Hello,

We sell small gadgets under several labels and want a mini camera quadcopter for beginners aged 14 and up, to fly in living rooms and in calm, dry air outside. You design it and a contract maker builds it. We expect 100,000 a year. The drone with one battery should cost us no more than US$15 ex works; handset and cable are separate.

It must show live 720p video from the front on a phone and obey our 2.4 GHz handset. Beginners let go of the sticks, so it has to hold its place and height by itself, and notice walls ahead, behind and on both sides.

Ready to fly, it must fit within 220 x 220 x 42 mm. It must stay under 100 g with its battery, because one of our markets registers drones from that mass. We want 10 minutes of flight on a charge. The label and transport papers are settled at 3.7 V and 15 W average in flight, so please keep to those.

People buy spare batteries. A battery must come off by hand, without tools, and charge on its own while another one flies. It charges from the micro USB cable we already pack (5 V, plug opening 6.9 x 1.85 mm), in 90 minutes at most.

Beginners crash. Flying flat into a wall must not bring the propellers against it, and the drone should survive a fall of 1 m onto a wooden floor. Owners should be able to replace a propeller, or whatever protects it, at home.

Please send us a design with your reasons, and say openly where you had to compromise.

Regards,
Product manager

# The design

**1. Lift from 3.7 V, aiming at 15 W**

At the 100 g limit each rotor carries 25 gf. At the 90 g I aim for, it carries 22.5 gf (0.22 N). I want at least 1.5 times the weight at full throttle for control.

- **Propeller:** 66 mm across. Ideal hover power is 0.22^1.5 / √(2 × 1.2 × 0.00342) = 1.1 W each. It varies inversely with diameter, so 56 mm would need 18% more.
- **Motor:** a bought 8.5 x 20 mm coreless brushed type, driving directly. Hover needs an estimated 1.2 mN·m at 16,500 rpm, against 1.6 rated and 4 peak. At 1.4 A it takes 1.4 × 0.61 Ω + 1.56 V of back-EMF = 2.4 V, or 3.4 W.
- **Total:** four motors take 13.5 W, the transistor that feeds them 0.1 W, video 0.9 W and logic 0.3 W, which makes 14.8 W. With the flyback diodes, shunts and leads I allow 4.3 A, or 15.9 W at 3.7 V.

Brushless motors would last longer, but each needs a three-phase driver. A brushed motor needs one transistor and one diode. The US$15 aim decides for brushed.

**2. Fixed arms inside a 220 mm square**

The size limit applies ready to fly, so folding arms gain nothing. They would put four hinges between the motors and the motion sensor, and flex the motor leads. The arms are fixed.

The rotor axes stand at ±53 mm in x and y, a 150 mm wheelbase. That leaves about 4 mm between blade tip and nose corner; at ±50 mm it would be under 1 mm.

Each arm is a hollow box of two halves with 1.2 mm walls, tapering from about 10 to 5 mm in width. Thrust hardly loads it: 0.41 N at 58 mm from a rear arm's root gives 24 N·mm. The motor leads and falls govern instead. A thin strut from the body's corner to each pod makes a triangle with the arm and stops the pod from swinging sideways.

**3. Pods that hold a motor without a bracket**

The frame carries the upper halves of arms and pods, and the lower shell the lower halves. Their seam falls from 17.5 mm above the floor at the body to 14.3 mm at the pods.

- The sleeve narrows to 8.42 mm at its top, so it grips the 8.5 mm can there. Lower down, three vee ribs on an 8.3 mm circle crush to fit.
- Thrust pulls the can against a 1.2 mm lip. A ledge in the lower shell, 0.2 mm below the can, backs it when a propeller is pressed on.
- Three windows bare the can to the propeller's wash. Use is in dry air, so nothing is sealed.

**4. Guards on the outside only**

A full ring as wide as these guards would reach over the body, which stands 37 mm from the rotor axis, and stop the battery from lifting off. A tight ring would touch the blades as soon as it bent. So each guard is an open loop that covers the outer side, with its rim 11 mm clear of the blade tips. A flat wall meets the guards 13 mm before a blade. The rims reach 38 mm and the propeller caps 32.4 mm, so the drone can also land on its back.

The guards are polypropylene, which bends and recovers. Each wedges on its pod's taper and snaps over a tab.

**5. A battery that unplugs before it lifts**

The belly is needed for the flow camera, which looks down, so the battery sits on top, with the cell's middle 0.8 mm ahead of the rotor centre. Spares must charge alone, so each battery carries its own charger and socket.

The battery slides back 5 mm and lifts off. The connector's blades are engaged over 3.4 mm and the hooks hold for 3.6 mm, so the contacts part before the battery can tilt. Three blades to a pole carry 21 A, against 18 A with all motors at their peak.

A tongue in the frame's deck latches the battery. It is 1.2 mm thick and 12.3 mm long up to its catching edge, and bends 0.9 mm there, a strain of 1.5 × 1.2 × 0.9 / 12.3² = 1.1%, which ABS stands repeatedly. I estimate 10 to 15 N to free it.

Screws would add bosses and mass beside a 30.5 mm wide cell in a 34 mm body. The battery's case is welded to its base instead.

**6. Sensors on all sides, wires in none of their way**

- The flight board hangs under the deck. A flow camera below it holds place, and a barometer under a foam ring holds height.
- Four distance sensors look out through slots in the seam. Each sends and receives in one package, as bare emitters with a receiver in the belly would notice no wall. The package is 4.4 mm wide, 1 mm too much for a round 3.4 mm port, so the slots measure 5.8 x 3.4 mm.
- The modules are taped to the board, so the lower shell comes off with no lead on it.
- Motor leads run inside the arms, where combs pinch them, to keyed plugs.
- The two aerials end in opposite corners.

**Making it, 100,000 a year**

At this volume steel moulds pay for themselves.

- **Frame, lower shell:** ABS, two mould plates parted on the sloping seam, no slides.
- **Nose cover:** ABS, one slide for the lens opening.
- **Battery case, base, panel:** ABS, which welds well. Two slides form the base's hooks, so its floor stays closed. The panel's grade is translucent, for the charging lamps.
- **Guards:** PP, parted through their widest line.
- **Propellers:** PA6, two of each hand, fed at the hub's centre so that both blades fill alike.
- **Feet:** TPE, for grip. **Power key:** PC, which also carries the status lamp's light.
- **Boards:** 0.8 mm FR4, four layers for flight and two for charging. **Foam ring and tapes:** die cut.
- **Bought:** motors, 800 mAh cell, cameras, video module, distance sensors, switch, connectors, and twelve 1.4 x 4 mm screws.

**Putting it together, upside down**

1. Lay the key in the upturned nose, glue in the camera, thread the ribbon, set the frame on and drive two screws.
2. Press in the motors and push their leads into the combs.
3. Screw on the tested flight board; plug in motors and ribbon.
4. Plug the feet into the lower shell and close it with eight screws.
5. Snap on the guards, turn the drone over and press on the propellers.
6. Solder the cell's leads, lay cell, charge board and panel on the battery base, and weld the case on.
7. Slide the battery on, calibrate and hover.

To replace a motor, pull off its propeller, remove the guards and eight screws, unplug it and push it out downward.

**Check against the brief**

- **Size:** met, about 200 x 199 x 38 mm over the guards.
- **Mass under 100 g:** 90 g by estimate, of which about 50 g is bought parts; to be weighed.
- **3.7 V:** met, one cell. **15 W:** missed by estimate, at 15.9 W. A lighter drone or a better propeller or motor must save 0.9 W before release.
- **10 minutes:** 0.8 Ah / 4.3 A = 11.2 minutes to empty; to be tested.
- **Live 720p video, handset control:** provided by camera, Wi-Fi module and 2.4 GHz radio; range to be tested.
- **Holding place and height:** sensors fitted; to be tested. **Noticing walls:** a distance sensor looks each way, rated to see a grey wall from 0.7 m indoors. At 1 m/s the drone covers 0.25 m while the four are read in turn and it leans back by 15°, then stops in 1² / (2 × 9.8 × tan 15°) = 0.19 m. With the 0.08 m by which the guards reach past the side sensors, that makes 0.52 m. Under a cloudy sky the rating falls to 0.4 m, so outside it may notice a grey wall too late to stop. The controller must limit the speed to 1 m/s indoors and 0.7 m/s outside (0.18 + 0.09 + 0.08 = 0.35 m); that isn't in the design yet. The range, also in sunlight, is to be tested, and four sensors must be priced against the US$15.
- **Battery charged alone from the micro USB cable:** met, by its own charger and a 6.9 x 1.85 mm socket. **Off by hand:** no tools, but the 10 to 15 N is to be tested. **90 minutes:** 0.8 Ah at 1 A is 48 minutes plus the final taper; to be tested, on a USB supply of at least 0.9 A.
- **Flat wall:** 13 mm in hand before the guards bend; to be tested at speed. **1 m fall:** 1 J, to be tested with a stronger battery latch (see Compromises).
- **Home repair:** guards are made to unsnap by hand, and propellers to pull off at an estimated 50 N; both to be tested.
- **US$15:** not costed; all parts and labour must be priced before moulds are ordered. Brushed direct drive, fixed arms, slide-free main mouldings and snap or press fits serve it.

**Compromises**

- Full throttle gives an estimated 35 gf a rotor, 1.6 times the weight, but draws 2.2 A, or 2.6 A on a full cell, from a motor rated at 2 A. It is for short bursts, which nothing enforces yet: the controller must cut longer ones back to 2 A.
- The guards are open towards the body, so a table leg between two of them can reach a blade. Please tell me whether that will do.
- There is no fuse. The controller stops a blocked motor, but a motor's own transistor that failed closed would keep it running until the battery is slid off. So a fifth transistor, of 5 mΩ, feeds all four motors. The controller opens it on a stop command or when a motor draws current unbidden; in flight the drone then drops. It loses 0.03 V and 0.1 W in hover, 0.04 V and 0.4 W at full throttle, and 0.09 V and 1.6 W for the moment of an 18 A peak. Its warmth in the closed body is to be tested. If it fails closed as well, only sliding the battery off helps.
- The battery weighs about 30 g. A tail-first fall that stops it at over 10 N / 0.03 kg = 330 m/s² may free it. From 1 m, that is any stop shorter than 9.8 × 1 / 330 = 0.03 m, and the guards have 13 mm. So the latch needs a second catch, released by hand.
- The lens stands 0.5 mm proud of its surround.

design.py (build123d, millimetres) builds the pieces and their assembly, and ends with product, the parts list, where each made piece names the folder of its shop programs. Its other words: bodies: what moves as one, the first standing still; joins: how the copies of a body hold; joints: a tree, each at 0 in the pose drawn; after: joints that move first; holds_by: the pair that keeps a setting, or hand, or load; lifts_off: kept on by its weight, or free to be pulled out; stops: copies that meet at the end of a range; cables: drawn only; order: each copy with the way it comes from, and how far; show: about six seconds of the product at work; set: formed after fitting; limbs: a latch, tab or flap that bends as part of its piece; yearly: how many are made in a year; spec: the ratings, loads, sizes and flows of such a product; drives: what moves each axis; tools: tool points with their payload; balances: it walks, flies, swims or balances; tolerances: datums, sizes and fits that matter, by piece. Part 1 of 2:

FILE: design.py
"""I-Hawk camera quadcopter. The nose points to +y; the origin lies on the floor under the middle of the rotors."""
import functools
import math

from build123d import *


# ---- Rotors
ROTOR = 53                      # axis from the middle, along x and y: a 150 mm wheelbase
POD_TURN = 41                   # lug, duct and guard, from the x axis
CORNERS = [(-1, 1), (1, 1), (1, -1), (-1, -1)]      # front left, front right, rear right, rear left

# ---- Body. Inside corners under the covers are left sharp, where a toolmaker would give them R0.3
BODY_W, BODY_L, BODY_R, BODY_Y = 34.4, 87, 9, 7.5
BELLY, SEAM, DECK, TOP = 13.2, 17.5, 22, 34
CROWN, TOP_R, BELLY_R = 0.8, 3, 2.5
WALL, FRAME_WALL, DRAFT = 1.1, 1.25, 1
FLOOR, CEILING = BELLY + 1, DECK - 1.2
SIDE, FRONT, REAR = BODY_W / 2, BODY_Y + BODY_L / 2, BODY_Y - BODY_L / 2
SPLIT, GAP, HEEL_R = 28.6, 0.1, 2.5     # joint of nose and battery; the battery's rounded heel

# ---- Arms, on the right side. An edge is y at ARM_ROOT, y at ARM_NECK, and its root blend's size and reach.
ARM_START, ARM_ROOT, ARM_NECK, ARM_END = 15, 18, 48, 54.5
ARMS = [((13.3, 42.3, -1.4, 1.1), (27.2, 49.1, 3, 0.9)), ((-14.6, -49.3, -3.2, 0.9), (1, -40.5, 1.2, 1.1))]
ARM_TOP, ARM_BOTTOM = (21, 17.7), (13.6, 11.1)      # at root and neck
ARM_EDGE_R, ARM_LEAN, ARM_WALL = 1.7, 5, 1.2
POD_SEAM, SEAM_END = 14.3, 45.5
STRUTS = [((16.6, 38.8), (48.8, 51.9)), ((16.6, -28.3), (48.6, -52.8))]
STRUT_W, STRUT_H = 1.2, 3.2
ARROW_X, ARROW_DEPTH = 26.4, 0.3
ARROW = [(-4.8, 1.2), (-5.2, -1.2), (-4.5, -0.5), (-2.4, -2.3), (4.6, -2.1), (4.8, -1.6), (0.6, -1.7), (-2.2, 0.6), (-1.7, 1.2)]
LEAD_D, COMBS, COMB_T, COMB_GRIP = 0.75, (33, 43), 0.9, 0.1       # a motor's 26 AWG leads, and the combs in each arm that pinch the pair

# ---- Pods: u runs outward through the lug, v across
MOTOR_D, MOTOR_L, MOTOR_Z, SHAFT_D, SHAFT_L = 8.5, 20, 5.7, 1, 5.5      # 8520 coreless motor
MOTOR_TOP = MOTOR_Z + MOTOR_L
SLEEVE_BORE, SLEEVE_MOUTH, RIB_BORE = MOTOR_D - 0.08, MOTOR_D + 0.2, MOTOR_D - 0.2      # it grips at the top, and lower down by three vee ribs whose crests crush before the wall yields
SLEEVE_R, SLEEVE_FOOT_R, SLEEVE_TOP = 5.45, 5.7, 26.9
SILL, LIP_R, LIP_BORE, WINDOW_ANGLE = 19, 3.3, 4, 60
CUP_Z, CUP_R, CUP_WALL, CUP_DRAFT = 2.9, 5.5, 1, 0.8
LEDGE, WIRE_ROOM_R = MOTOR_Z - 0.2, 3.4
DUCT_U, DUCT_W = 6.8, 5.8
LUG_U, LUG_R, LUG_Z, LUG_TOP, TAB_R, TAB_T = 7.2, 1.6, 11.9, 15.8, 2.15, 1.2
FOOT_D, FOOT_HOLE, FOOT_BARB, FOOT_LAND = 4.7, 2.6, 3.2, 0.3
FOOT_MOUTH = FOOT_BARB + 0.2        # the hole's lead-in, which the foot covers

# ---- Guards
COLLAR_Z, COLLAR_TOP, COLLAR_WALL = 5.7, POD_SEAM - 0.15, 0.85
BAND_TOP, BAND_U, BAND_W, BAND_T = 8.1, 8.7, 8.2, 0.7
EYE_Z, EYE_R, BARB, BARB_Z = 10.5, TAB_R + 0.08, 0.55, LUG_Z + 0.15
GUARD_RISE = [(0, 11), (6, 11), (12, 11.1), (18, 11.9), (23.5, 13.6), (28, 16.3), (32.5, 20.8), (37, 26.7), (41, 32.4), (43, 35.3), (44.2, 36.6), (45.5, 37), (48.5, 37.2), (80, 37.2)]      # radius, height of the widest line
LEG_START, LEG_ANGLE, LEG_W, LEG_TAPER = (0.8, 3.2), 59, 5.3, 0.08
LEG_ROWS = [(0, 4.6), (4, 4.6), (8, 4.4), (12, 4.2), (16, 3.9), (20, 3.6), (24, 3.4), (27.5, 3.3), (30.5, 3.3), (33, 3.3), (35.3, 3.4)]      # along the leg, height
LEG_GROOVE = [(4.5, 1.9), (8, 1.9), (12, 1.7), (16, 1.5), (20, 1.3), (24, 1.1)]      # along the leg, width
RIM_ROWS = [(58.2, 40.2, 62.2, 41.2, 3.4), (57.5, 41.2, 60.8, 43.3, 3.1), (56.3, 42, 58.3, 45, 2.4), (53.8, 42.7, 54.8, 46, 1.9), (50, 43.5, 50.4, 46.3, 1.6),
            (45, 43.9, 45, 46.5, 1.5), (38, 44.1, 38, 46.8, 1.5), (30, 44.1, 30, 47.3, 1.5), (21, 44.1, 21, 47.8, 1.5), (11, 44.1, 11, 48.2, 1.5), (0, 44.1, 0, 48.3, 1.5)]      # angle and radius inside, the same outside, height

# ---- Propellers, about their own hub; z = 0 is the blade's middle
BLADE_Z, HUB_TOP, HUB_D, HUB_UNDER, NECK_D, NECK_UNDER = 29.9, 2.5, 4.8, 1.6, 3, 3.2
PROP_BORE, PROP_GRIP, PROP_GUIDE = 0.95, 2.7, 1.04      # only the bore's end grips, so about 50 N pull it off
PROP_FLOOR = MOTOR_TOP + SHAFT_L - BLADE_Z      # the shaft's tip stops here, so the neck stays 0.5 off the motor
BLADE = [(1.2, 3.9, 1.2, 1.4), (3, 5, 1.8, 1.3), (5, 6.2, 2.4, 1.1), (7.5, 7.3, 2.8, 1), (10.5, 8.1, 3, 0.9), (14, 8.4, 2.9, 0.8), (18, 8.2, 2.5, 0.8), (22, 7.7, 1.9, 0.8),
         (26, 6.8, 1.4, 0.7), (29, 5.9, 1.1, 0.7), (31, 5.2, 0.9, 0.7), (32.1, 4.6, 0.8, 0.7), (32.7, 4, 0.7, 0.7), (33, 3, 0.5, 0.7)]      # radius, chord, rise, thickness: 33 mm pitch
CAMBER, TRAILING_EDGE = 0.05, 0.25
AEROFOIL = [(0.03, 0.5), (0.12, 0.85), (0.3, 1), (0.55, 0.95), (0.75, 0.8), (0.9, 0.6)]      # share of the chord, share of the thickness

# ---- Screws: 1.4 x 4 thread-forming
PILOT, CLEAR, HEAD_ROOM, BOSS_R, SCREW_L = 1.1, 1.7, 3, 1.55, 4
SHELL_SCREWS = [(sx * 11.5, BODY_Y + sy * 37) for sx, sy in CORNERS]
SHELL_SEAT, SHELL_BOSS_Z, SOCKET_R, SOCKET_H = 14.5, 15.5, 2.55, 0.7
NOSE_SCREWS, NOSE_SEAT, NOSE_BOSS_Z = [(-12.3, 37.5), (12.3, 37.5)], 25.1, 26.1
BOARD_SCREWS, BOARD_PINS, PIN_D = [(-10.4, 32), (10.4, -23)], [(10.4, 32), (-10.4, -23)], 1.2

# ---- Flight board and what lies under it
PCB_T, BOARD_Z, BOARD_W, BOARD_L, BOARD_END_W, BOARD_FULL_L = 0.8, SEAM + 0.25, 26, 76.4, 6.4, 66
BOARD_TOP, BOARD_STEP = BOARD_Z + PCB_T, (19.8, 5.1)      # the step at its front bares the nose screws
BOARD_WAIST, WAIST_Y, WAIST_L = 23.8, 5.5, 10       # room for the lower shell's gate
MOTOR_SOCKETS = [(sx * 8.5, 22 if sy > 0 else -4.7) for sx, sy in CORNERS]      # Molex Pico-Lock, 2 mm pitch, mouths toward the arms
SOCKET_BACK, SOCKET_MOUTH, SOCKET_W, SOCKET_T, SOCKET_DEPTH, SOCKET_PITCH = -3.4, 4.2, 8, 2, 4.6, 2
MOTOR_PLUG_SIZE, LATCH = (6, 5.7, 1.3), 2.6
VIDEO_PINS, PIN_PITCH, ANTENNA_PAD = (-7, -18.5), 1.27, (9.2, -17)
AERIAL_D, AERIAL_Z, AERIAL_PEGS = 0.8, 19.6, [(14.3, -34.6), (6, -40.6)]        # pegs from the body's middle; each aerial is wedged between two and the wall
BAROMETER, PAD_Y, PAD_SIZE, PAD_WINDOW = (0, 20), 19.5, (7, 8.6, 3), (3, 4.6)       # the deck squeezes the foam by a quarter
PAD_R = 0.8
VIDEO_Y, VIDEO_SIZE, VIDEO_JACK = -20, (16, 21, 2.4), (-6.5, 6.5)
VENTS, VENT_Y, VENT_PITCH, VENT_SIZE = 5, -12.5, 2.6, (1.2, 16)
FLOW_Y, FLOW_SIZE, FLOW_LENS, WINDOW_PLAY = 21, (7, 7, 2.4), 4.6, 0.3
TAPE_SIZE, TAPES = (6, 6, 1), [VIDEO_Y - 4, VIDEO_Y + 6, FLOW_Y]       # the modules hang on the board, so the lower shell comes off with no lead on it
MODULE_TOP = BOARD_Z - TAPE_SIZE[2]
SHELL_GATE, FRAME_GATE, SPRUE_R, REST_TOP = (13.6, 2.6), (6.5, 41), 1.45, BOARD_Z - 0.1       # the stubs of the two sprues
PORT, PORT_RIM, PORT_PROUD = (5.8, 3.4), 0.7, 0.4       # the slots that the distance sensors stand in
SENSOR_SIZE, SENSOR_BOARD, SENSOR_DEPTH = (4.4, 2.4, 1), (5.6, 3.6, 0.8), 0.45      # the package, its upright carrier, and how far its face lies inside the skin
SENSOR_PINS, SENSOR_PITCH, SENSOR_PIN_L = 5, 1, 6.1      # soldered under the flight board's edge
PORTS = [(0, SIDE), (90, BODY_L / 2), (180, SIDE), (270, BODY_L / 2)]

# ---- Nose
KEY_Y, KEY_SIZE, KEY_PLAY, KEY_TOP, KEY_STOP, KEY_TRAVEL = 35.7, (2.3, 8.2), 0.3, 34.1, 32.3, 0.25
KEY_LIFT, KEY_FLANGE = 0.35, 1.1       # free lift under the stop, so that no key of a lot holds the switch down
KEY_SHOULDER = KEY_STOP - KEY_LIFT
KEY_STEM, SWITCH_SIZE, SWITCH_H = (2.2, 5.4), (3, 2.5, 1.2), 1.6
CAMERA_W, CAMERA_L, CAMERA_Y, LENS_D, LENS_TIP = 8, 4.6, 44.9, 6.4, 52
BEZEL, BEZEL_FACE, BEZEL_Y = (16, 8.5), (8.5, 7.6), 51.5
CAMERA_Z, CAMERA_PLAY = 26.4, 0.15
RIBBON_W, RIBBON_SLOT, FUNNEL = 6.6, (-6.8, 41.7), 0.4      # a 21-way ribbon of 0.3 mm pitch; the lead-in of the deck's slots

# ---- Battery
RIB = 1.2
BASE_TOP = DECK + RIB
SIDE_WALL, BASE_PLAY, DIRECTOR, WELD_RUN = 1.6, 0.05, (0.4, 0.3), (-27, 25)       # the case's sides, whose step the base is welded to, and the ridge that melts there
CELL_SIZE, CELL_Y, CELL_PLAY, TERRACE = (30.5, 42, 8), 0.8, 0.4, (3.5, 5)       # 803040 pouch cell with its protection board folded on the front end
CELL_FRONT, CELL_TOP, CELL_STOPS = CELL_Y + CELL_SIZE[1] / 2, BASE_TOP + CELL_SIZE[2], (-15, 15)
NOTCH_W, NOTCH_L, NOTCH_DEPTH = 19, 3, 0.9
SCOOP_Y, SCOOP_L, SCOOP_DEPTH, SCOOP_Z = 1, 20, 0.5, (22.8, 25.4)
PRY_Y, PRY_SIZE = -30.8, (2.6, 0.7)
PANEL_W, PANEL_TOP, PANEL_Y, PANEL_T = 21, 29.7, REAR + 0.4, 1.2
LAMPS, LAMP_Z, LAMP_D = (-7.8, -4.8, -1.8), 27, 1.7
USB_X, USB_SIZE, USB_MOUTH = 5.3, (7.5, 5.6, 2.5), REAR - 0.2       # micro USB B receptacle
CHARGER_Y, CHARGER_SIZE, CHARGER_PINS = -28.15, (27, 12.3), [(-11.1, -27.6), (11.1, -27.6)]
CHARGER_PIN_D, CHARGER_POSTS = 1.8, [(-11.1, -30.5), (11.1, -30.5)]       # the pins take the USB plug's push
CHARGER_Z = BASE_TOP + 0.7      # room under it for the socket's soldered legs
CHARGER_PADS, CHARGER_PITCH = (-9.4, -23.6), 2
HOOKS, HOOK_W, HOOK_PLAY = [(sx * 13.2, sy * 15) for sx, sy in CORNERS], 4, 0.15
HOOK_REACH, SLIDE = 3.6, 5      # the hooks hold until the connector's blades are out
DETENT_Y, DETENT_L, DETENT_W, DETENT_BAR, DETENT_TURN = -13, 12.3, 15, 1.6, 4.3      # the tongue's catching edge, and its length from there
CATCH_W, CATCH_H, CATCH_LAND, CATCH_HOLD, CATCH_LEAD = 7, 0.9, 0.5, 55, 30      # the battery's ridge and its flanks' angles: 10 to 15 N free it
DETENT_ROOT, DETENT_TIP = DETENT_Y + DETENT_L, DETENT_Y - DETENT_BAR
PLUG_W, PLUG_L, PLUG_TOP, JACK_L = 16.4, 3, BASE_TOP + 5, 5       # six-way blade connector of 2.5 mm pitch, three blades to a pole
PLUG_WAYS, PLUG_PITCH, PLUG_BLADE = 6, 2.5, (0.5, 3.6, 3)
PLUG_BACK, JACK_BACK, BUTTRESS_X = SPLIT + GAP + PLUG_L, SPLIT - GAP - JACK_L, 5.5

ON_BASE = (Align.CENTER, Align.CENTER, Align.MIN)
CUT = Mode.SUBTRACT


def tan(degrees):
    return math.tan(math.radians(degrees))


def polar(radius, degrees):
    return radius * math.cos(math.radians(degrees)), radius * math.sin(math.radians(degrees))


def block(x, y, z0, z1, width, length, mode=Mode.ADD):
    """A box about (x, y), from z0 to z1."""
    with Locations((x, y, z0)):
        Box(width, length, z1 - z0, align=ON_BASE, mode=mode)


def posts(spots, z0, z1, r0, r1=None, mode=Mode.ADD):
    """Round posts or holes from z0 to z1; with r1 they taper."""
    with Locations(*[(x, y, z0) for x, y in spots]):
        if r1 is None:
            Cylinder(r0, z1 - z0, align=ON_BASE, mode=mode)
        else:
            Cone(r0, r1, z1 - z0, align=ON_BASE, mode=mode)


def tapered(x, y, z0, z1, size0, size1, mode=Mode.ADD):
    """A box about (x, y) that has one size at z0 and another at z1."""
    loft([Pos(x, y, z) * Face.make_rect(*size) for z, size in ((z0, size0), (z1, size1))], ruled=True, mode=mode)


def row(middle, count, pitch):
    return [middle + pitch * (k - (count - 1) / 2) for k in range(count)]


def pod_place(sx, sy):
    u, v = polar(1, POD_TURN)
    return Location((sx * ROTOR, sy * ROTOR, 0), (0, 0, math.degrees(math.atan2(sy * v, sx * u))))


def port_place(angle, reach):
    """On the skin at an infrared port, z pointing out and x level."""
    way = Vector(*polar(1, angle))
    return Plane(Vector(0, BODY_Y, SEAM) + way * reach, x_dir=(-way.Y, way.X, 0), z_dir=way).location


PODS = [pod_place(*corner) for corner in CORNERS]
SOCKET_PLACES = [Location((x, y, BOARD_Z), (0, 0, 0 if x > 0 else 180)) for x, y in MOTOR_SOCKETS]


# ================= Skin =================

def seam_height(x):
    return SEAM + (POD_SEAM - SEAM) * min(max((abs(x) - ARM_ROOT) / (SEAM_END - ARM_ROOT), 0), 1)


@functools.cache
def beyond_seam(z):
    """All that lies between the shells' seam and the height z."""
    with BuildPart() as p:
        with BuildSketch(Plane.XZ):
            with BuildLine():
                Polyline((-100, z), *[(x, seam_height(x)) for x in (-100, -SEAM_END, -ARM_ROOT, ARM_ROOT, SEAM_END, 100)], (100, z), close=True)
            make_face()
        extrude(amount=100, both=True)
    return p.part


def body_plan(inset, z):
    with BuildSketch(Plane.XY.offset(z)) as s:
        with Locations((0, BODY_Y)):
            RectangleRounded(BODY_W - 2 * inset, BODY_L - 2 * inset, BODY_R - inset)
    return s.sketch


def drafted_body(inset, z0, z1):
    with BuildPart() as p:
        extrude(body_plan(inset + (z0 - SEAM) * tan(DRAFT), z0), z1 - z0, taper=DRAFT)
    return p.part


@functools.cache
def back(inset=0):
    """The crowned back that nose and battery are cut from; with an inset, the room in it."""
    with BuildPart() as p:
        add(drafted_body(inset, DECK - 1, TOP + 1))
        with BuildSketch(Plane.YZ):
            with BuildLine():
                ends = [(y, TOP - CROWN - inset) for y in (REAR - 1, FRONT + 1)]
                ThreePointArc(ends[0], (BODY_Y, TOP - inset), ends[1])
                Polyline(ends[1], (FRONT + 1, TOP + 2), (REAR - 1, TOP + 2), ends[0])
            make_face()
        extrude(amount=BODY_W, both=True, mode=CUT)
        fillet(p.faces().sort_by(Axis.Z)[-1].edges(), TOP_R - inset)
    return p.part


@functools.cache
def belly(inset=0):
    with BuildPart() as p:
        extrude(body_plan(inset - tan(DRAFT), SEAM + 1), -(SEAM + 1 - BELLY - inset), taper=DRAFT)
        fillet(p.faces().sort_by(Axis.Z)[0].edges(), BELLY_R - inset)
    return p.part


def along_arm(pair, x):
    return pair[0] + (pair[1] - pair[0]) * (x - ARM_ROOT) / (ARM_NECK - ARM_ROOT)


def arm_section(edges, x, side, inset):
    """Across x: the upper (side 1) or lower half of an arm. It runs on past the seam."""
    ys = []
    for edge, way in zip(edges, (1, -1)):
        slope = (edge[1] - edge[0]) / (ARM_NECK - ARM_ROOT)
        blend = edge[2] * (1 - inset / 4) / (1 + math.exp(1.5 * (x - SIDE - 0.4 + inset / 2) / edge[3]))
        ys.append(along_arm(edge, x) + blend + way * inset * math.hypot(1, slope))
    seam, crest = seam_height(x), along_arm(ARM_TOP if side > 0 else ARM_BOTTOM, x) - side * inset
    past = along_arm((SEAM, seam_height(ARM_NECK)), x) - side * (1.5 if inset else 1)
    lean = lambda z: side * (z - seam) * tan(ARM_LEAN)
    with BuildSketch() as s:
        with BuildLine():
            Polyline((ys[0] + lean(past), past), (ys[1] - lean(past), past), (ys[1] - lean(crest), crest), (ys[0] + lean(crest), crest), close=True)
        make_face()
        fillet(s.vertices().group_by(Axis.Y)[-1 if side > 0 else 0], ARM_EDGE_R - inset)
    return Plane.YZ.offset(x) * s.face()


@functools.cache
def arms(side, inset=0):
    """The four arms' upper or lower halves; with an inset, the wire ways in them."""
    stations = [x - inset / 2 for x in (ARM_START, 15.8, 16.5, 17.2, 17.9, 18.6, 19.4, 20.4, 21.7, 23.5, 26, 29.5, 34, 40, 47, ARM_END)]
    right = [Solid.make_loft([arm_section(edges, x, side, inset).outer_wire() for x in stations]) for edges in ARMS]
    return right + [arm.mirror(Plane.YZ) for arm in right]


def both_sides(part):
    return [part, part.mirror(Plane.YZ)]


def port_slots(ports, more, z0, z1, taper=0):
    """Level slots at some of the ports, from z0 to z1 off the skin."""
    with BuildSketch(Plane.XY.offset(z0)) as s:
        SlotOverall(PORT[0] + 2 * more, PORT[1] + 2 * more)
    with BuildPart() as slot:
        extrude(s.sketch, z1 - z0, taper=taper)
    with BuildPart() as p:
        add([port_place(*port) * slot.part for port in ports])
    return p.part


@functools.cache
def port_bosses():
    return port_slots(PORTS[::2], PORT_RIM + 0.8, -1, PORT_PROUD, 30)


@functools.cache
def port_holes():
    return port_slots(PORTS, 0, -2, 2)


def duct_plan(z, inset):
    """The wire duct on a pod's inner side."""
    with BuildSketch(Plane.XY.offset(z)) as s:
        with Locations((-DUCT_U / 2 - 0.5, 0)):
            RectangleRounded(DUCT_U - 1 - 2 * inset, DUCT_W - 2 * inset, 1.8 - inset)
    return s.sketch


def lug_plan(z, radius):
    """The screw lug on a pod's outer side."""
    with BuildSketch(Plane.XY.offset(z)) as s:
        with Locations(((LUG_U + 3) / 2, 0)):
            SlotCenterToCenter(LUG_U - 3, 2 * radius)
    return s.sketch


def cup_radius(z):
    return CUP_R - (POD_SEAM - z) * tan(CUP_DRAFT)


# ================= Frame =================

@functools.cache
def sleeve_windows():
    """Three windows that bare the can to the propeller's wash."""
    with BuildPart() as p:
        for k in range(3):
            sections = []
            for z, half in ((SILL, WINDOW_ANGLE / 2 - 2), (SLEEVE_TOP + 1, WINDOW_ANGLE / 2 + 3)):
                corners = [polar(2, 120 * k - half), polar(8, 120 * k - half), polar(8, 120 * k + half), polar(2, 120 * k + half)]
                sections.append(Face(Wire.make_polygon([(u, v, z) for u, v in corners])))
            loft(sections, ruled=True)
        posts([(0, 0)], SILL - 1, SLEEVE_TOP + 2, SLEEVE_BORE / 2 - 0.2, LIP_R - 0.1, CUT)
    return p.part


@functools.cache
def sleeve():
    """The upper half of a pod, solid."""
    with BuildPart() as p:
        with BuildSketch(Plane.XZ):
            with BuildLine():
                Polyline((0, POD_SEAM), (SLEEVE_FOOT_R, POD_SEAM), (SLEEVE_FOOT_R - 0.05, SILL - 2), (SLEEVE_R + 0.08, SILL - 0.3), (SLEEVE_R - 0.02, MOTOR_TOP),
                         (SLEEVE_R - 0.6, MOTOR_TOP + 0.7), (LIP_R - 0.2, SLEEVE_TOP), (0, SLEEVE_TOP), close=True)
            make_face()
        revolve(axis=Axis.Z)
        extrude(lug_plan(POD_SEAM, LUG_R + 0.25), LUG_TOP - POD_SEAM, taper=3)
        posts([(LUG_U, 0)], LUG_Z, POD_SEAM, LUG_R - 0.03, LUG_R)
    return p.part


@functools.cache
def sleeve_holes():
    with BuildPart() as p:
        posts([(0, 0)], POD_SEAM - 0.1, MOTOR_TOP, SLEEVE_MOUTH / 2, SLEEVE_BORE / 2)
        with BuildSketch(Plane.XY.offset(SILL - 2.8)):
            with PolarLocations(RIB_BORE / 2, 3):
                Polygon((0, 0), (0.5, -0.5), (0.5, 0.5), align=None)
        extrude(amount=3, mode=CUT)     # crush ribs
        posts([(0, 0)], POD_SEAM - 0.1, POD_SEAM + 0.5, SLEEVE_MOUTH / 2 + 0.3, SLEEVE_MOUTH / 2 - 0.1)       # lead-in
        posts([(0, 0)], MOTOR_TOP, SLEEVE_TOP + 1, LIP_BORE / 2)
        posts([(LUG_U, 0)], LUG_Z - 1, LUG_TOP - 0.6, PILOT / 2)
    return p.part


def duct_hood():
    with BuildPart() as p:
        loft([duct_plan(POD_SEAM, 0).face(), duct_plan(SILL - 2, 0.2).face(), Pos(1.2, 0) * duct_plan(SILL + 0.6, 1).face()], ruled=True)
    return p.part


def arrows(edges, hand):
    """Two sunk arrows on an arm that give its rotor's sense."""
    middle = [(a + b) / 2 for a, b in zip(*edges)]
    at = lambda x: Vector(x, along_arm(middle, x), along_arm(ARM_TOP, x))
    top = Plane(at(ARROW_X), x_dir=at(ARM_NECK) - at(ARM_ROOT), z_dir=(ARM_TOP[0] - ARM_TOP[1], 0, ARM_NECK - ARM_ROOT))
    with BuildPart() as p:
        with BuildSketch(top.offset(-ARROW_DEPTH)):
            with PolarLocations(0, 2):
                Polygon(*[(a, hand * b) for a, b in ARROW[::hand]], align=None)
        extrude(amount=1)
    return p.part


def strut(root, tip):
    sections = [Face(Wire.make_polygon([(x, y + dy * STRUT_W * 0.55, along_arm((SEAM, seam_height(ARM_NECK)), x) + dz)
                                        for dy, dz in ((-1.05, -1), (1.05, -1), (0.85, STRUT_H), (-0.85, STRUT_H))])) for x, y in (root, tip)]
    with BuildPart() as p:
        loft(sections, ruled=True)
    return p.part


def combs(edges):
    """Pairs of jaws across an arm's wire way. They keep the motor's leads above the seam while the lower shell goes on."""
    middle = [(a + b) / 2 for a, b in zip(*edges)]
    slot = LEAD_D - COMB_GRIP / 2
    with BuildPart() as p:
        for x in COMBS:
            across = Plane((x, along_arm(middle, x), seam_height(x) + 0.3), x_dir=(middle[0] - middle[1], ARM_NECK - ARM_ROOT, 0), z_dir=(ARM_NECK - ARM_ROOT, middle[1] - middle[0], 0))
            with BuildSketch(across):
                Polygon((slot + 0.3, 0), (5, 0), (5, 4), (slot, 4), (slot, 0.5), align=None)
                mirror(about=Plane.YZ)
            extrude(amount=COMB_T / 2, both=True)
    return p.part


def deck_slot(x, y, width, length, mouth):
    """A slot through the deck, with a lead-in at the height `mouth`."""
    block(x, y, CEILING, DECK, width, length, CUT)
    tapered(x, y, mouth, mouth + math.copysign(0.5, CEILING + DECK - 2 * mouth), (width + 2 * FUNNEL, length + 2 * FUNNEL), (width, length), CUT)


@functools.cache
def make_frame():
    with BuildPart() as p:
        add(drafted_body(0, SEAM - 1, DECK))
        add(arms(1))
        add(port_bosses())
        for root, tip in STRUTS:
            add(both_sides(strut(root, tip)))
        add([place * duct_hood() for place in PODS])
        add(beyond_seam(0), mode=CUT)
        add(drafted_body(FRAME_WALL, SEAM - 2, CEILING), mode=CUT)
        for way, edges in zip(arms(1, ARM_WALL), ARMS):
            add(both_sides(way - combs(edges)), mode=CUT)
        add([place * sleeve() for place in PODS])
        add([place * sleeve_holes() for place in PODS], mode=CUT)
        add([place * sleeve_windows() for place in PODS], mode=CUT)
        add(port_holes(), mode=CUT)
        for edges, hand in zip(ARMS, (-1, 1)):
            add(both_sides(arrows(edges, hand)), mode=CUT)
        # Under the deck: bosses for the lower shell, posts and pins for the board, pegs for the aerials
        posts(SHELL_SCREWS, SHELL_BOSS_Z, CEILING, BOSS_R, BOSS_R + 0.08)
        posts(SHELL_SCREWS, SHELL_BOSS_Z, CEILING - 1, PILOT / 2, mode=CUT)
        posts(BOARD_SCREWS + BOARD_PINS, BOARD_TOP, CEILING, BOSS_R - 0.1, BOSS_R - 0.05)
        posts(BOARD_SCREWS, BOARD_TOP, DECK, PILOT / 2, mode=CUT)
        posts(BOARD_PINS, BOARD_Z - 0.4, BOARD_TOP, PIN_D / 2 - 0.1, PIN_D / 2)
        posts([(side * x, BODY_Y + side * y) for side in (-1, 1) for x, y in AERIAL_PEGS], SEAM + 0.3, CEILING, 0.5, 0.95)
        # On the deck: screw wells for the nose, the camera's seat, buttresses behind the battery plug, and the sprue's stub
        posts(NOSE_SCREWS, DECK, NOSE_BOSS_Z + SOCKET_H, SOCKET_R + 0.2, SOCKET_R + 0.1)
        posts(NOSE_SCREWS, NOSE_BOSS_Z, NOSE_BOSS_Z + SOCKET_H, BOSS_R + 0.12, BOSS_R + 0.22, CUT)
        posts(NOSE_SCREWS, CEILING, NOSE_SEAT, HEAD_ROOM / 2 + 0.08, HEAD_ROOM / 2, CUT)
        posts(NOSE_SCREWS, NOSE_SEAT, NOSE_BOSS_Z, CLEAR / 2, mode=CUT)
        block(0, CAMERA_Y - CAMERA_PLAY - FRAME_WALL / 2, DECK, DECK + 2.8, CAMERA_W - 1, FRAME_WALL)
        for side in (-1, 1):
            block(side * 2.5, CAMERA_Y + CAMERA_L / 2 - 0.5, DECK, CAMERA_Z - CAMERA_W / 2 - CAMERA_PLAY, 1.2, CAMERA_L)
            loft([Pos(side * BUTTRESS_X, PLUG_BACK + gap + length / 2, z) * Face.make_rect(width, length) for z, gap, width, length in ((DECK, 0.15, 1.4, 5.5), (SLEEVE_TOP - 0.2, 0.2, 1.25, 1.4))], ruled=True)
        posts([FRAME_GATE], DECK, SLEEVE_TOP, SPRUE_R + 0.1, SPRUE_R)
        # Through the deck: key, battery plug, camera ribbon and the battery's hooks
        deck_slot(0, KEY_Y, KEY_STEM[0] + 2 * KEY_PLAY, KEY_STEM[1] + 2 * KEY_PLAY, DECK)
        deck_slot(0, PLUG_BACK - (PLUG_L + PLUG_BLADE[1]) / 2, PLUG_W + 0.5, PLUG_L + PLUG_BLADE[1] + 0.3, CEILING)
        deck_slot(*RIBBON_SLOT, RIBBON_W + 1.4, 2, DECK)
        for x, y in HOOKS:
            block(x, y + 0.5 - (SLIDE + RIB) / 2, CEILING, DECK, HOOK_W + 0.5, SLIDE + RIB, CUT)
        # A sprung tongue with a window that the battery's ridge clicks into
        opening = DETENT_L + SLIDE + 0.5
        block(0, DETENT_ROOT - opening / 2, CEILING, DECK, DETENT_W + 2, opening, CUT)
        block(0, (DETENT_ROOT + DETENT_TIP) / 2, CEILING, DECK, DETENT_W, DETENT_ROOT - DETENT_TIP)
        posts([(side * (DETENT_W + 1) / 2, DETENT_ROOT) for side in (-1, 1)], CEILING, DECK, 0.5, mode=CUT)      # round ends to its slots
        with BuildSketch(Plane.YZ):
            knee = DETENT_Y + 0.5 / tan(CATCH_HOLD)
            Polygon((DETENT_Y, DECK), (knee, DECK - 0.5), (knee, CEILING), (DETENT_Y + 3, CEILING), (DETENT_Y + 3, DECK), align=None)
        extrude(amount=CATCH_W / 2 + 0.5, both=True, mode=CUT)
    return p.part


# ================= Lower shell =================

@functools.cache
def cup():
    """The lower half of a pod, solid, with the tab that its screw clamps."""
    with BuildPart() as p:
        with BuildSketch(Plane.XZ) as s:
            with BuildLine():
                Polyline((0, CUP_Z), (cup_radius(CUP_Z) - 0.2, CUP_Z), (cup_radius(COLLAR_Z) - 0.15, COLLAR_Z - 0.3), (cup_radius(COLLAR_Z), COLLAR_Z),
                         (CUP_R, POD_SEAM), (0, POD_SEAM), close=True)
            make_face()
            fillet(s.vertices().group_by(Axis.Y)[0].sort_by(Axis.X)[-1], 0.6)
        revolve(axis=Axis.Z)
        extrude(lug_plan(LUG_Z - TAB_T, TAB_R), TAB_T)
    return p.part


@functools.cache
def duct(inset=0):
    with BuildPart() as p:
        extrude(duct_plan(POD_SEAM + bool(inset), inset), -(POD_SEAM + bool(inset) - CUP_Z - (1 if inset else 0)), taper=CUP_DRAFT)
        if not inset:
            fillet(p.faces().sort_by(Axis.Z)[0].edges(), 0.5)
    return p.part


@functools.cache
def cup_holes():
    with BuildPart() as p:
        posts([(0, 0)], LEDGE, POD_SEAM + 1, cup_radius(LEDGE) - CUP_WALL, cup_radius(POD_SEAM + 1) - CUP_WALL)
        posts([(0, 0)], POD_SEAM - 0.5, POD_SEAM, CUP_R - CUP_WALL - 0.02, CUP_R - CUP_WALL + 0.3)      # lead-in
        posts([(0, 0)], CUP_Z + 1, LEDGE, WIRE_ROOM_R, WIRE_ROOM_R + 0.05)
        add(duct(CUP_WALL))
        posts([(0, 0)], CUP_Z - 1, CUP_Z + 1, FOOT_HOLE / 2)
        posts([(0, 0)], CUP_Z, CUP_Z + 0.5, FOOT_MOUTH / 2, FOOT_HOLE / 2)      # lead-in
        posts([(LUG_U, 0)], LUG_Z - TAB_T - 1, LUG_Z + 1, CLEAR / 2)
    return p.part


@functools.cache
def make_lower_shell():
    with BuildPart() as p:
        add(belly())
        add(arms(-1))
        add(port_bosses())
        add([place * duct() for place in PODS])
        add(beyond_seam(40), mode=CUT)
        add(belly(FLOOR - BELLY), mode=CUT)
        add([place * cup() for place in PODS])
        add(arms(-1, ARM_WALL), mode=CUT)
        add([place * cup_holes() for place in PODS], mode=CUT)
        add(port_holes(), mode=CUT)
        # Screw wells, with sockets that centre the frame's bosses
        posts(SHELL_SCREWS, FLOOR - 0.3, SHELL_BOSS_Z + SOCKET_H, SOCKET_R + 0.05, SOCKET_R)
        posts(SHELL_SCREWS, SHELL_BOSS_Z, SHELL_BOSS_Z + SOCKET_H, BOSS_R + 0.12, BOSS_R + 0.22, CUT)
        posts(SHELL_SCREWS, BELLY - 1, SHELL_SEAT, HEAD_ROOM / 2 + 0.05, HEAD_ROOM / 2, CUT)
        posts(SHELL_SCREWS, SHELL_SEAT, SHELL_BOSS_Z, CLEAR / 2, mode=CUT)
        # A post under the power switch, and the sprue's stub
        posts([(0, KEY_Y)], FLOOR, REST_TOP, 1, 0.9)
        posts([SHELL_GATE], FLOOR, REST_TOP, SPRUE_R + 0.07, SPRUE_R)
        # The flow camera's window, and vents
        posts([(0, FLOW_Y)], BELLY, FLOOR, FLOW_LENS / 2 + WINDOW_PLAY + 0.4, FLOW_LENS / 2 + WINDOW_PLAY, CUT)
        with BuildSketch(Plane.XY.offset(BELLY)):
            with Locations((0, VENT_Y)), GridLocations(VENT_PITCH, 0, VENTS, 1):
                SlotOverall(VENT_SIZE[1], VENT_SIZE[0], rotation=90)
        extrude(amount=FLOOR - BELLY, mode=CUT)
    return p.part


@functools.cache
def make_foot():
    with BuildPart() as p:
        with BuildSketch(Plane.XZ) as s:
            with BuildLine():
                Polyline((0, 0), (FOOT_D / 2 - 0.1, 0), (FOOT_D / 2, CUP_Z), (FOOT_HOLE / 2, CUP_Z), (FOOT_HOLE / 2, CUP_Z + 1),
                         (FOOT_BARB / 2, CUP_Z + 1), (FOOT_BARB / 2, CUP_Z + 1 + FOOT_LAND), (FOOT_HOLE / 2 - 0.2, LEDGE), (0, LEDGE), close=True)     # barbed stem
            make_face()
            fillet(s.vertices().group_by(Axis.Y)[0].sort_by(Axis.X)[-1], 0.9)
        revolve(axis=Axis.Z)
    return p.part


# ================= Guard =================

def guard_height(radius):
    """The height of the guard's widest line: a smooth curve through GUARD_RISE that doesn't overshoot."""
    rates = [(b[1] - a[1]) / (b[0] - a[0]) for a, b in zip(GUARD_RISE, GUARD_RISE[1:])]
    slopes = [0, *(2 * a * b / (a + b) if a * b > 0 else 0 for a, b in zip(rates, rates[1:])), 0]
    k = max(i for i, (r, _) in enumerate(GUARD_RISE[:-1]) if r <= radius)
    (r0, z0), (r1, z1) = GUARD_RISE[k:k + 2]
    t, step = (radius - r0) / (r1 - r0), r1 - r0
    return z0 + (z1 - z0) * t * t * (3 - 2 * t) + step * t * (1 - t) * (slopes[k] * (1 - t) - slopes[k + 1] * t)


def oval(a, b, height, fullness):
    """An upright section, widest at the points a and b."""
    power = lambda v: math.copysign(abs(v) ** (2 / fullness), v)
    points = []
    for k in range(12):
        up, across = map(power, (round(v, 6) for v in polar(1, 30 * k)))
        points.append((a + b) / 2 + (b - a) * (across / 2) + Vector(0, 0, up * height / 2))
    return Wire([Edge.make_spline(points, periodic=True, parameters=list(range(13)))])


def guard_loop():
    """Both legs and the rim, in one flowing band."""
    rows, ahead, aside = [], Vector(*polar(1, LEG_ANGLE)), Vector(*polar(1, LEG_ANGLE - 90))
    for run, height in LEG_ROWS:
        middle, half = Vector(*LEG_START) + ahead * run, aside * ((LEG_W - LEG_TAPER * run) / 2)
        rows.append((middle + half, middle - half, height))
    rows += [(Vector(*polar(r0, a0)), Vector(*polar(r1, a1)), height) for a0, r0, a1, r1, height in RIM_ROWS]
    lifted = lambda point, side: Vector(point.X, side * point.Y, guard_height(point.length))
    return Solid.make_loft([oval(lifted(a, side), lifted(b, side), height, 2.6) for side, some in ((1, rows), (-1, rows[-2::-1])) for a, b, height in some])


def leg_grooves():
    """They core the thick part of each leg out from below."""
    ahead, aside, sections = Vector(*polar(1, LEG_ANGLE)), Vector(*polar(1, LEG_ANGLE - 90)), []
    for run, width in LEG_GROOVE:
        middle = Vector(*LEG_START) + ahead * run
        middle += Vector(0, 0, guard_height(middle.length) - 0.2 - max(run - 16, 0) / 8)
        sections.append(Wire.make_polygon([middle + aside * (way * width / 2) + Vector(0, 0, dz) for way, dz in ((-0.8, 0), (0.8, 0), (1.2, -3), (-1.2, -3))]))
    groove = Solid.make_loft(sections)
    return [groove, groove.mirror(Plane.XZ)]


@functools.cache
def collar_slope():
    """What is taken off the collar's inner side, so that it passes under the arm."""
    with BuildPart() as p:
        with BuildSketch(Plane.XZ):
            Polygon((-1, COLLAR_TOP + 1), (-20, COLLAR_TOP + 1), (-14, BAND_TOP), (-3.2, BAND_TOP), align=None)
        extrude(amount=60, both=True)
    return p.part


@functools.cache
def eye_hole():
    with BuildPart() as p:
        extrude(lug_plan(COLLAR_TOP + 1, EYE_R + 0.05), BAND_TOP - COLLAR_TOP - 1, taper=0.6)
    return p.part


@functools.cache
def make_guard():
    """Its collar wedges on the pod's taper as the barb clicks home."""
    with BuildPart() as p:
        with BuildSketch(Plane.XZ):
            with BuildLine():
                widest = guard_height(0)
                Polyline((0, COLLAR_Z), (cup_radius(COLLAR_Z) + COLLAR_WALL, COLLAR_Z), (cup_radius(widest) + COLLAR_WALL + 0.08, widest), (cup_radius(widest) + COLLAR_WALL + 0.02, COLLAR_TOP), (0, COLLAR_TOP), close=True)
            make_face()
        revolve(axis=Axis.Z)
        add(guard_loop())
        add(leg_grooves(), mode=CUT)
        # The eye round the pod's lug, and the band round its duct
        extrude(lug_plan(EYE_Z, EYE_R + COLLAR_WALL), COLLAR_TOP - EYE_Z, taper=0.6)
        with BuildSketch(Plane.XY.offset(COLLAR_Z)):
            with Locations((-BAND_U / 2, 0)):
                RectangleRounded(BAND_U, BAND_W, 2.8)
        extrude(amount=BAND_TOP - COLLAR_Z)
        with BuildSketch(Plane.XY.offset(COLLAR_Z)):
            with Locations((-BAND_U / 2, 0)):
                RectangleRounded(BAND_U - 2 * BAND_T, BAND_W - 2 * BAND_T, 2.8 - BAND_T)
        extrude(amount=COLLAR_TOP, mode=CUT)
        add(collar_slope(), mode=CUT)
        posts([(0, 0)], COLLAR_Z - 1, COLLAR_TOP + 1, cup_radius(COLLAR_Z - 1), cup_radius(COLLAR_TOP + 1), CUT)
        add(eye_hole(), mode=CUT)
        # A barb in the eye catches on the pod's tab, with its lead-in on top; pulling the guard outward frees it
        with BuildSketch(Plane.XZ):
            wall, tip = LUG_U + EYE_R + 0.2, LUG_U + EYE_R - BARB
            Polygon((tip, BARB_Z), (wall, BARB_Z), (wall, BARB_Z + 1.9), (tip, BARB_Z + 0.4), align=None)
        extrude(amount=1.1, both=True)
    return p.part


# ================= Propellers and motors =================

def camber_line(station, hand, s):
    """The point of a blade's mean line at the share s of its chord, from the leading edge."""
    radius, chord, rise, _ = station
    return Vector(radius, hand * chord * (0.5 - s), rise * (0.5 - s) + CAMBER * chord * (4 * s * (1 - s) - 0.5))


def aerofoil(station, hand):
    """Round in front, thickest at a third of the chord, and fine at the trailing edge."""
    halves = [(s, share * station[3] / 2) for s, share in AEROFOIL] + [(1, TRAILING_EDGE / 2)]
    rows = [(s, -half) for s, half in halves[::-1]] + [(0, 0)] + halves
    points = [camber_line(station, hand, s) + Vector(0, 0, half) for s, half in rows]
    return Wire([Edge.make_spline(points, parameters=[math.copysign(math.sqrt(s), half) for s, half in rows]), Edge.make_line(points[-1], points[0])])


def propeller(hand):
    """hand 1 lifts when it turns anticlockwise, seen from above."""
    blade = Solid.make_loft([aerofoil(station, hand) for station in BLADE])
    with BuildPart() as p:
        with BuildSketch(Plane.XZ) as s:
            with BuildLine():
                Polyline((0, -NECK_UNDER), (NECK_D / 2 - 0.1, -NECK_UNDER), (NECK_D / 2, -HUB_UNDER), (HUB_D / 2, -HUB_UNDER), (HUB_D / 2, HUB_TOP), (0, HUB_TOP), close=True)
            make_face()
            fillet(s.vertices().group_by(Axis.Y)[-1].sort_by(Axis.X)[-1], 1.7)
        revolve(axis=Axis.Z)
        add([blade, blade.rotate(Axis.Z, 180)])
        posts([(0, 0)], -NECK_UNDER, PROP_FLOOR, PROP_BORE / 2, mode=CUT)
        posts([(0, 0)], -NECK_UNDER, PROP_FLOOR - PROP_GRIP, PROP_GUIDE / 2, mode=CUT)
        posts([(0, 0)], HUB_TOP - 0.3, HUB_TOP, 0.55, 0.65, CUT)       # the gate's dimple in the cap
        posts([(0, 0)], -NECK_UNDER, -NECK_UNDER + 0.3, PROP_GUIDE / 2 + 0.25, PROP_GUIDE / 2, CUT)       # lead-in
    return p.part


@functools.cache
def make_propeller_ccw():
    return propeller(1)


@functools.cache
def make_propeller_cw():
    return propeller(-1)


def make_motor_stator():
    # Can, inner magnet, both bushes and the brush cap
    r, bore = MOTOR_D / 2, SHAFT_D / 2 + 0.02
    with BuildPart() as p:
        with BuildSketch(Plane.XZ) as s:
            with BuildLine():
                Polyline((0, 0), (r, 0), (r, MOTOR_L), (1.4, MOTOR_L), (1.4, MOTOR_L + 0.5), (bore, MOTOR_L + 0.5), (bore, 5), (2.9, 5), (2.9, MOTOR_L - 1), (r - 0.5, MOTOR_L - 1),
                         (r - 0.5, 2), (bore, 2), (bore, 1), (0, 1), close=True)
            make_face()
            fillet(s.vertices().group_by(Axis.X)[-1], 0.3)
        revolve(axis=Axis.Z)
    return p.part


def make_motor_rotor():
    # Shaft, commutator and ironless cup winding
    r = MOTOR_D / 2
    with BuildPart() as p:
        with BuildSketch(Plane.XZ):
            with BuildLine():
                Polyline((0, 1.02), (SHAFT_D / 2, 1.02), (SHAFT_D / 2, 2.05), (1, 2.05), (1, 3.6), (r - 0.65, 3.6), (r - 0.65, MOTOR_L - 1.6), (3.05, MOTOR_L - 1.6), (3.05, 4.6),
                         (1, 4.6), (1, 4.95), (SHAFT_D / 2, 4.95), (SHAFT_D / 2, MOTOR_L + SHAFT_L - 0.2), (SHAFT_D / 2 - 0.2, MOTOR_L + SHAFT_L), (0, MOTOR_L + SHAFT_L), close=True)
            make_face()
        revolve(axis=Axis.Z)
    return p.part


# ================= Nose =================

@functools.cache
def battery_room(more=0):
    """What lies behind the joint and above the deck, with the rounded heel."""
    with BuildPart() as p:
        with BuildSketch(Plane.YZ) as s:
            Polygon((-80, DECK + GAP - more), (SPLIT - GAP + more, DECK + GAP - more), (SPLIT - GAP + more - 0.4, DECK + 40), (-80, DECK + 40), align=None)
            fillet(s.vertices().group_by(Axis.Y)[0].sort_by(Axis.X)[-1], HEEL_R + more)
        extrude(amount=60, both=True)
    return p.part


def wall_limit(y, way):
    """All that lies on the side `way` of a drafted cross wall's face, which stands at y on the deck."""
    with BuildPart() as p:
        with BuildSketch(Plane.YZ):
            with BuildLine():
                Polyline((y - way * 0.02, DECK - 2), (y + way * 0.16, TOP + 4), (y + way * 100, TOP + 4), (y + way * 100, DECK - 2), close=True)
            make_face()
        extrude(amount=30, both=True)
    return p.part


def nose_room(inset):
    return back(inset) & wall_limit(SPLIT + GAP + inset, 1)


def plug_notch(way):
    """The slot in a cross wall that a half of the battery connector looks through."""
    with BuildSketch(Plane.XZ.offset(-SPLIT - way * (WALL + 0.4))) as s:
        with Locations((0, PLUG_TOP + 0.2)):
            Trapezoid(PLUG_W + 1.2, 8, 87, align=(Align.CENTER, Align.MAX))
    with BuildPart() as p:
        extrude(s.sketch, 4, dir=(0, -way, 0))
    return p.part


def lens_hole(y):
    return Solid.make_cylinder(LENS_D / 2 + 0.1, FRONT + 2 - y, Plane((0, y, CAMERA_Z), z_dir=(0, 1, 0)))

@functools.cache
def make_nose_cover():
    with BuildPart() as p:
        add(back() & wall_limit(SPLIT + GAP, 1))
        # A cove that the battery's heel lies in
        with BuildSketch(Plane.YZ):
            Polygon((SPLIT - 1.2, DECK), (SPLIT + 1, DECK), (SPLIT + 1, DECK + HEEL_R), (SPLIT + GAP, DECK + HEEL_R), (SPLIT - 0.3, DECK + 1.1), (SPLIT - 1.2, DECK + 0.3), align=None)
        extrude(amount=SIDE - 0.2, both=True)
        split(bisect_by=Plane.XY.offset(DECK))
        # The swelling round the lens
        for y, size in ((FRONT - 0.3, BEZEL), (BEZEL_Y, BEZEL_FACE)):
            with BuildSketch(Plane.XZ.offset(-y)):
                with Locations((0, CAMERA_Z)):
                    SlotOverall(*size)
        loft(ruled=True)
        add(nose_room(WALL), mode=CUT)
        add(lens_hole(FRONT - 2), mode=CUT)
        add(plug_notch(1), mode=CUT)
        # The key's slot, with a level stop under it
        block(0, KEY_Y, KEY_STOP, KEY_STOP + 0.8, KEY_SIZE[0] + 2.4, KEY_SIZE[1] + 2.4)
        with BuildSketch(Plane.XY.offset(KEY_STOP)):
            with Locations((0, KEY_Y)):
                SlotOverall(KEY_SIZE[1] + KEY_PLAY, KEY_SIZE[0] + KEY_PLAY, rotation=90)
        extrude(amount=3, mode=CUT)
        # Screw bosses
        posts(NOSE_SCREWS, NOSE_BOSS_Z, KEY_STOP + 0.7, BOSS_R, BOSS_R + 0.08)
        posts(NOSE_SCREWS, NOSE_BOSS_Z, KEY_STOP, PILOT / 2, mode=CUT)
    return p.part


@functools.cache
def make_power_key():
    """It also carries the status lamp's light up from the board."""
    with BuildPart() as p:
        with BuildSketch(Plane.XY.offset(KEY_SHOULDER)):
            SlotOverall(KEY_SIZE[1], KEY_SIZE[0], rotation=90)
        extrude(amount=KEY_TOP - KEY_SHOULDER)
        fillet(p.faces().sort_by(Axis.Z)[-1].edges(), 0.3)
        block(0, 0, KEY_SHOULDER - KEY_FLANGE, KEY_SHOULDER, KEY_SIZE[0] + 1.4, KEY_SIZE[1] + 1.6)
        block(0, 0, BOARD_TOP + SWITCH_H, KEY_SHOULDER - KEY_FLANGE, *KEY_STEM)
    return p.part


def make_camera():
    """About its lens axis, which runs along z from the back of the head."""
    with BuildPart() as p:
        block(0, 0, 0, CAMERA_L, CAMERA_W, CAMERA_W)
        with BuildSketch(Plane.XZ):
            with BuildLine():
                tip = LENS_TIP - CAMERA_Y
                Polyline((0, tip), (0, CAMERA_L), (LENS_D / 2, CAMERA_L), (LENS_D / 2, tip - 0.5))
                TangentArc((0, tip), (LENS_D / 2, tip - 0.5), tangent=(1, 0))
            make_face()
        revolve(axis=Axis.Z)
    return p.part


# ================= Battery =================

def scoops(more):
    """The finger scoops in the battery's sides."""
    depth = SCOOP_DEPTH + 0.2
    radius = (SCOOP_L ** 2 / 4 + depth ** 2) / (2 * depth)
    with BuildPart() as p:
        centres = [(side * (SIDE - depth - more + radius), SCOOP_Y) for side in (-1, 1)]
        posts(centres, SCOOP_Z[0], SCOOP_Z[1], radius - depth, radius)
        posts(centres, SCOOP_Z[1], TOP + 1, radius, radius + 0.15)
    return p.part


def nail_notch(more):
    with BuildPart() as p:
        with BuildSketch(Plane.XY.offset(TOP - 0.2 - NOTCH_DEPTH - more)):
            with Locations((0, SPLIT + 2.8)):
                RectangleRounded(NOTCH_W - 0.8 + 2 * more, 2 * (NOTCH_L + 2.3 + more), 4.6)
        extrude(amount=NOTCH_DEPTH + 0.5 + more, taper=-25)
    return p.part


def side_face(inset, z):
    """x of a drafted face that lies so far inside the body's side."""
    return SIDE - inset - (z - SEAM) * tan(DRAFT)


def side_walls(thickness):
    with BuildPart() as p:
        with BuildSketch(Plane.XZ):
            Polygon((SIDE, DECK - 2), (SIDE, TOP), (side_face(thickness, TOP), TOP), (side_face(thickness, DECK - 2), DECK - 2), align=None)
            mirror(about=Plane.YZ)
        extrude(amount=BODY_L, both=True)
    return p.part


@functools.cache
def case_room(inset):
    with BuildPart() as p:
        add(back(inset) & wall_limit(SPLIT - GAP - inset, -1))
        add(side_walls(inset * SIDE_WALL / WALL), mode=CUT)
        add(scoops(inset), mode=CUT)
        add(nail_notch(inset * 0.9), mode=CUT)
    return p.part


def panel_outline(play):
    with BuildSketch(Plane.XZ.offset(-PANEL_Y - PANEL_T)) as s:
        with Locations((0, PANEL_TOP + play)):
            Trapezoid(PANEL_W + 0.5 + 3 * play, PANEL_TOP - DECK - GAP + 10 * play, 87, align=(Align.CENTER, Align.MAX))      # leaning sides
    return s.sketch


def pry_slots():
    with BuildPart() as p:
        with BuildSketch(Plane.YZ):
            with Locations((PRY_Y, DECK + GAP + PRY_SIZE[1])):
                Trapezoid(PRY_SIZE[0] + 0.2, 2, 86, align=(Align.CENTER, Align.MAX))
        extrude(amount=SIDE + 1, both=True)
    return p.part


@functools.cache
def make_battery_case():
    with BuildPart() as p:
        add(back() & battery_room())
        add(scoops(0), mode=CUT)
        add(nail_notch(0), mode=CUT)
        add(case_room(WALL), mode=CUT)
        add(plug_notch(-1), mode=CUT)
        extrude(panel_outline(0.05), 2, both=True, mode=CUT)
        add(pry_slots(), mode=CUT)
        add(base_plate(0), mode=CUT)
        # Posts that hold the charge board down and back the panel
        posts(CHARGER_POSTS, CHARGER_Z + PCB_T + 0.2, TOP - 1.1, 1.1, 1.2)
        posts([(side * 5, FLANGE_BACK + 0.8) for side in (-1, 1)], PANEL_TOP - 0.6, TOP - 1.4, 0.7, 0.75)
    return p.part


def base_plate(play):
    """The battery's floor; without play, the step in the case that takes it."""
    with BuildPart() as p:
        add(drafted_body(WALL + play, DECK, BASE_TOP))
        block(0, SPLIT + 30 - GAP - WALL - 0.1 - play, DECK, BASE_TOP, 2 * BODY_W, 60, CUT)
    return p.part


@functools.cache
def battery_base():
    # The closed floor of the battery, with its four hooks and the detent's ridge
    with BuildPart() as p:
        add(base_plate(BASE_PLAY))
        block(0, PANEL_Y + PANEL_T, DECK, BASE_TOP, PANEL_W + 0.4, 2 * PANEL_T)      # the panel's sill
        with BuildSketch(Plane.YZ):
            Polygon((SPLIT - 2.4, DECK), (SPLIT, DECK), (SPLIT, DECK + 0.6), align=None)
        extrude(amount=SIDE, both=True, mode=CUT)
        with BuildSketch(Plane.YZ):
            with Locations(*[(y, 0) for _, y in HOOKS[1:3]]):
                toe, under = 0.5 + HOOK_REACH, CEILING - HOOK_PLAY
                Polygon((0.5 - RIB, DECK), (0.5 - RIB, under - RIB), (toe, under - RIB), (toe, under - 0.3), (toe - 0.8, under), (0.5, under), (0.5, DECK), align=None)
        hooks = extrude(amount=HOOK_W / 2, both=True, mode=Mode.PRIVATE)
        add([Pos(x, 0) * hook for x, _ in HOOKS[:2] for hook in hooks.solids()])
        with BuildSketch(Plane.YZ):
            crest = DETENT_Y + GAP + CATCH_H / tan(CATCH_HOLD)
            Polygon((DETENT_Y + GAP, DECK), (crest, DECK - CATCH_H), (crest + CATCH_LAND, DECK - CATCH_H), (crest + CATCH_LAND + CATCH_H / tan(CATCH_LEAD), DECK), align=None)
        extrude(amount=CATCH_W / 2, both=True)
        # The cell's pocket: a rib behind, stops under its rounded sides, and in front the cradle of the battery socket
        block(0, CELL_FRONT - CELL_SIZE[1] - CELL_PLAY - RIB / 2, BASE_TOP, BASE_TOP + 2, 12, RIB)
        for side in (-1, 1):
            for y in CELL_STOPS:
                block(side * (CELL_SIZE[0] / 2 - 0.15), y, BASE_TOP, BASE_TOP + 0.6, 0.6, 4)
        cradle = JACK_L - WALL - 0.3
        tapered(0, JACK_BACK + (cradle - RIB - 0.1) / 2, BASE_TOP, PLUG_TOP - 1, (PLUG_W + 3.8, cradle + RIB + 0.1), (PLUG_W + 3.7, cradle + RIB))
        tapered(0, JACK_BACK + JACK_L / 2, BASE_TOP, PLUG_TOP - 1, (PLUG_W + 1.4, JACK_L + 0.1), (PLUG_W + 1.6, JACK_L + 0.3), CUT)
        # Stand-offs and pins for the charge board
        for (x, y0), (_, y1) in zip(CHARGER_PINS, CHARGER_POSTS):
            block(x, (y0 + y1) / 2, BASE_TOP, CHARGER_Z, 2.2, y0 - y1 + 2.6)
        posts(CHARGER_PINS, CHARGER_Z, CHARGER_Z + PCB_T, CHARGER_PIN_D / 2, CHARGER_PIN_D / 2 - 0.15)
    return p.part


def base_with_ridges(x, section):
    with BuildPart() as p:
        add(battery_base())
        with BuildSketch(Plane.XZ.offset(-WELD_RUN[1])):
            with Locations((x, BASE_TOP)):
                Polygon(*section, align=None)
            mirror(about=Plane.YZ)
        extrude(amount=WELD_RUN[1] - WELD_RUN[0])
    return p.part


def moulded_battery_base():
    """The base as it leaves the mould, with an energy director along each side, under the case's step."""
    width, height = DIRECTOR
    return base_with_ridges(side_face((WALL + BASE_PLAY + SIDE_WALL) / 2, BASE_TOP), [(-width / 2, 0), (width / 2, 0), (0, height)])


@functools.cache
def make_battery_base():
    """As welded: the directors have melted into a bead along the case's sides."""
    width, height = DIRECTOR
    return base_with_ridges(side_face(SIDE_WALL, BASE_TOP + height), [(-width, 0), (0, 0), (0, height)])


def usb_outline(plane, more):
    with BuildSketch(plane) as s:
        RectangleRounded(USB_SIZE[0] + 2 * more, USB_SIZE[2] + 2 * more, 0.6 + more)
    return s.sketch


USB_Z = CHARGER_Z + PCB_T + USB_SIZE[2] / 2


FLANGE_FOOT, FLANGE_BACK = CHARGER_Z + PCB_T + 0.4, PANEL_Y + 2 * PANEL_T + 0.3


def panel_flange():
    """It lies behind the case's wall, above and at both sides."""
    y, depth = (PANEL_Y + PANEL_T + FLANGE_BACK) / 2, FLANGE_BACK - PANEL_Y - PANEL_T
    with BuildPart() as p:
        block(0, y, FLANGE_FOOT, PANEL_TOP + 0.6, PANEL_W + 2.2, depth)
        block(0, y, FLANGE_FOOT, PANEL_TOP - 1, PANEL_W - 2, depth, CUT)
        add(back(WALL + 0.05) + extrude(panel_outline(0), -depth, mode=Mode.PRIVATE), mode=Mode.INTERSECT)
    return p.part


@functools.cache
def make_battery_panel():
    with BuildPart() as p:
        extrude(panel_outline(0), PANEL_T)
        split(bisect_by=Plane.XY.offset(BASE_TOP))
        add(panel_flange())
        with BuildSketch(Plane.XZ.offset(-PANEL_Y)):
            with Locations(*[(x, LAMP_Z) for x in LAMPS]):
                Circle(LAMP_D / 2)
        extrude(amount=0.6, taper=15)
        fillet(p.edges().group_by(Axis.Y)[0], 0.35)
        extrude(usb_outline(Plane((USB_X, PANEL_Y, USB_Z), x_dir=(1, 0, 0), z_dir=(0, 1, 0)), 0.1), PANEL_T, mode=CUT)
    return p.part


def make_usb_socket():
    """Its mouth, at y = 0, has the 6.9 x 1.85 of micro USB B."""
    mouth = Plane((0, 0, 0), x_dir=(1, 0, 0), z_dir=(0, 1, 0))
    with BuildPart() as p:
        extrude(usb_outline(mouth, 0), USB_SIZE[1])
        with BuildSketch(mouth):
            RectangleRounded(6.9, 1.85, 0.4)
            with Locations((0, -0.3)):
                Rectangle(5, 0.6, mode=CUT)
        extrude(amount=3.5, mode=CUT)
    return p.part


def make_cell():
    width, length, height = CELL_SIZE
    with BuildPart() as p:
        block(0, 0, 0, height, width, length)
        fillet(p.edges().filter_by(Axis.Y), 2)
        block(0, (length - TERRACE[0]) / 2, TERRACE[1], height, width, TERRACE[0], CUT)
    return p.part


BLADE_FOOT = (BASE_TOP + PLUG_TOP - PLUG_BLADE[2]) / 2


def make_battery_plug():
    """From its mating face at y = 0."""
    thick, length, height = PLUG_BLADE
    with BuildPart() as p:
        block(0, PLUG_L / 2, BOARD_TOP, PLUG_TOP, PLUG_W, PLUG_L)
        chamfer(p.edges().group_by(Axis.Z)[-1], 0.4)
        for x in row(0, PLUG_WAYS, PLUG_PITCH):
            block(x, -length / 2, BLADE_FOOT, BLADE_FOOT + height, thick, length)
        chamfer(p.edges().group_by(Axis.Y)[0].filter_by(Axis.Z), 0.2)
    return p.part
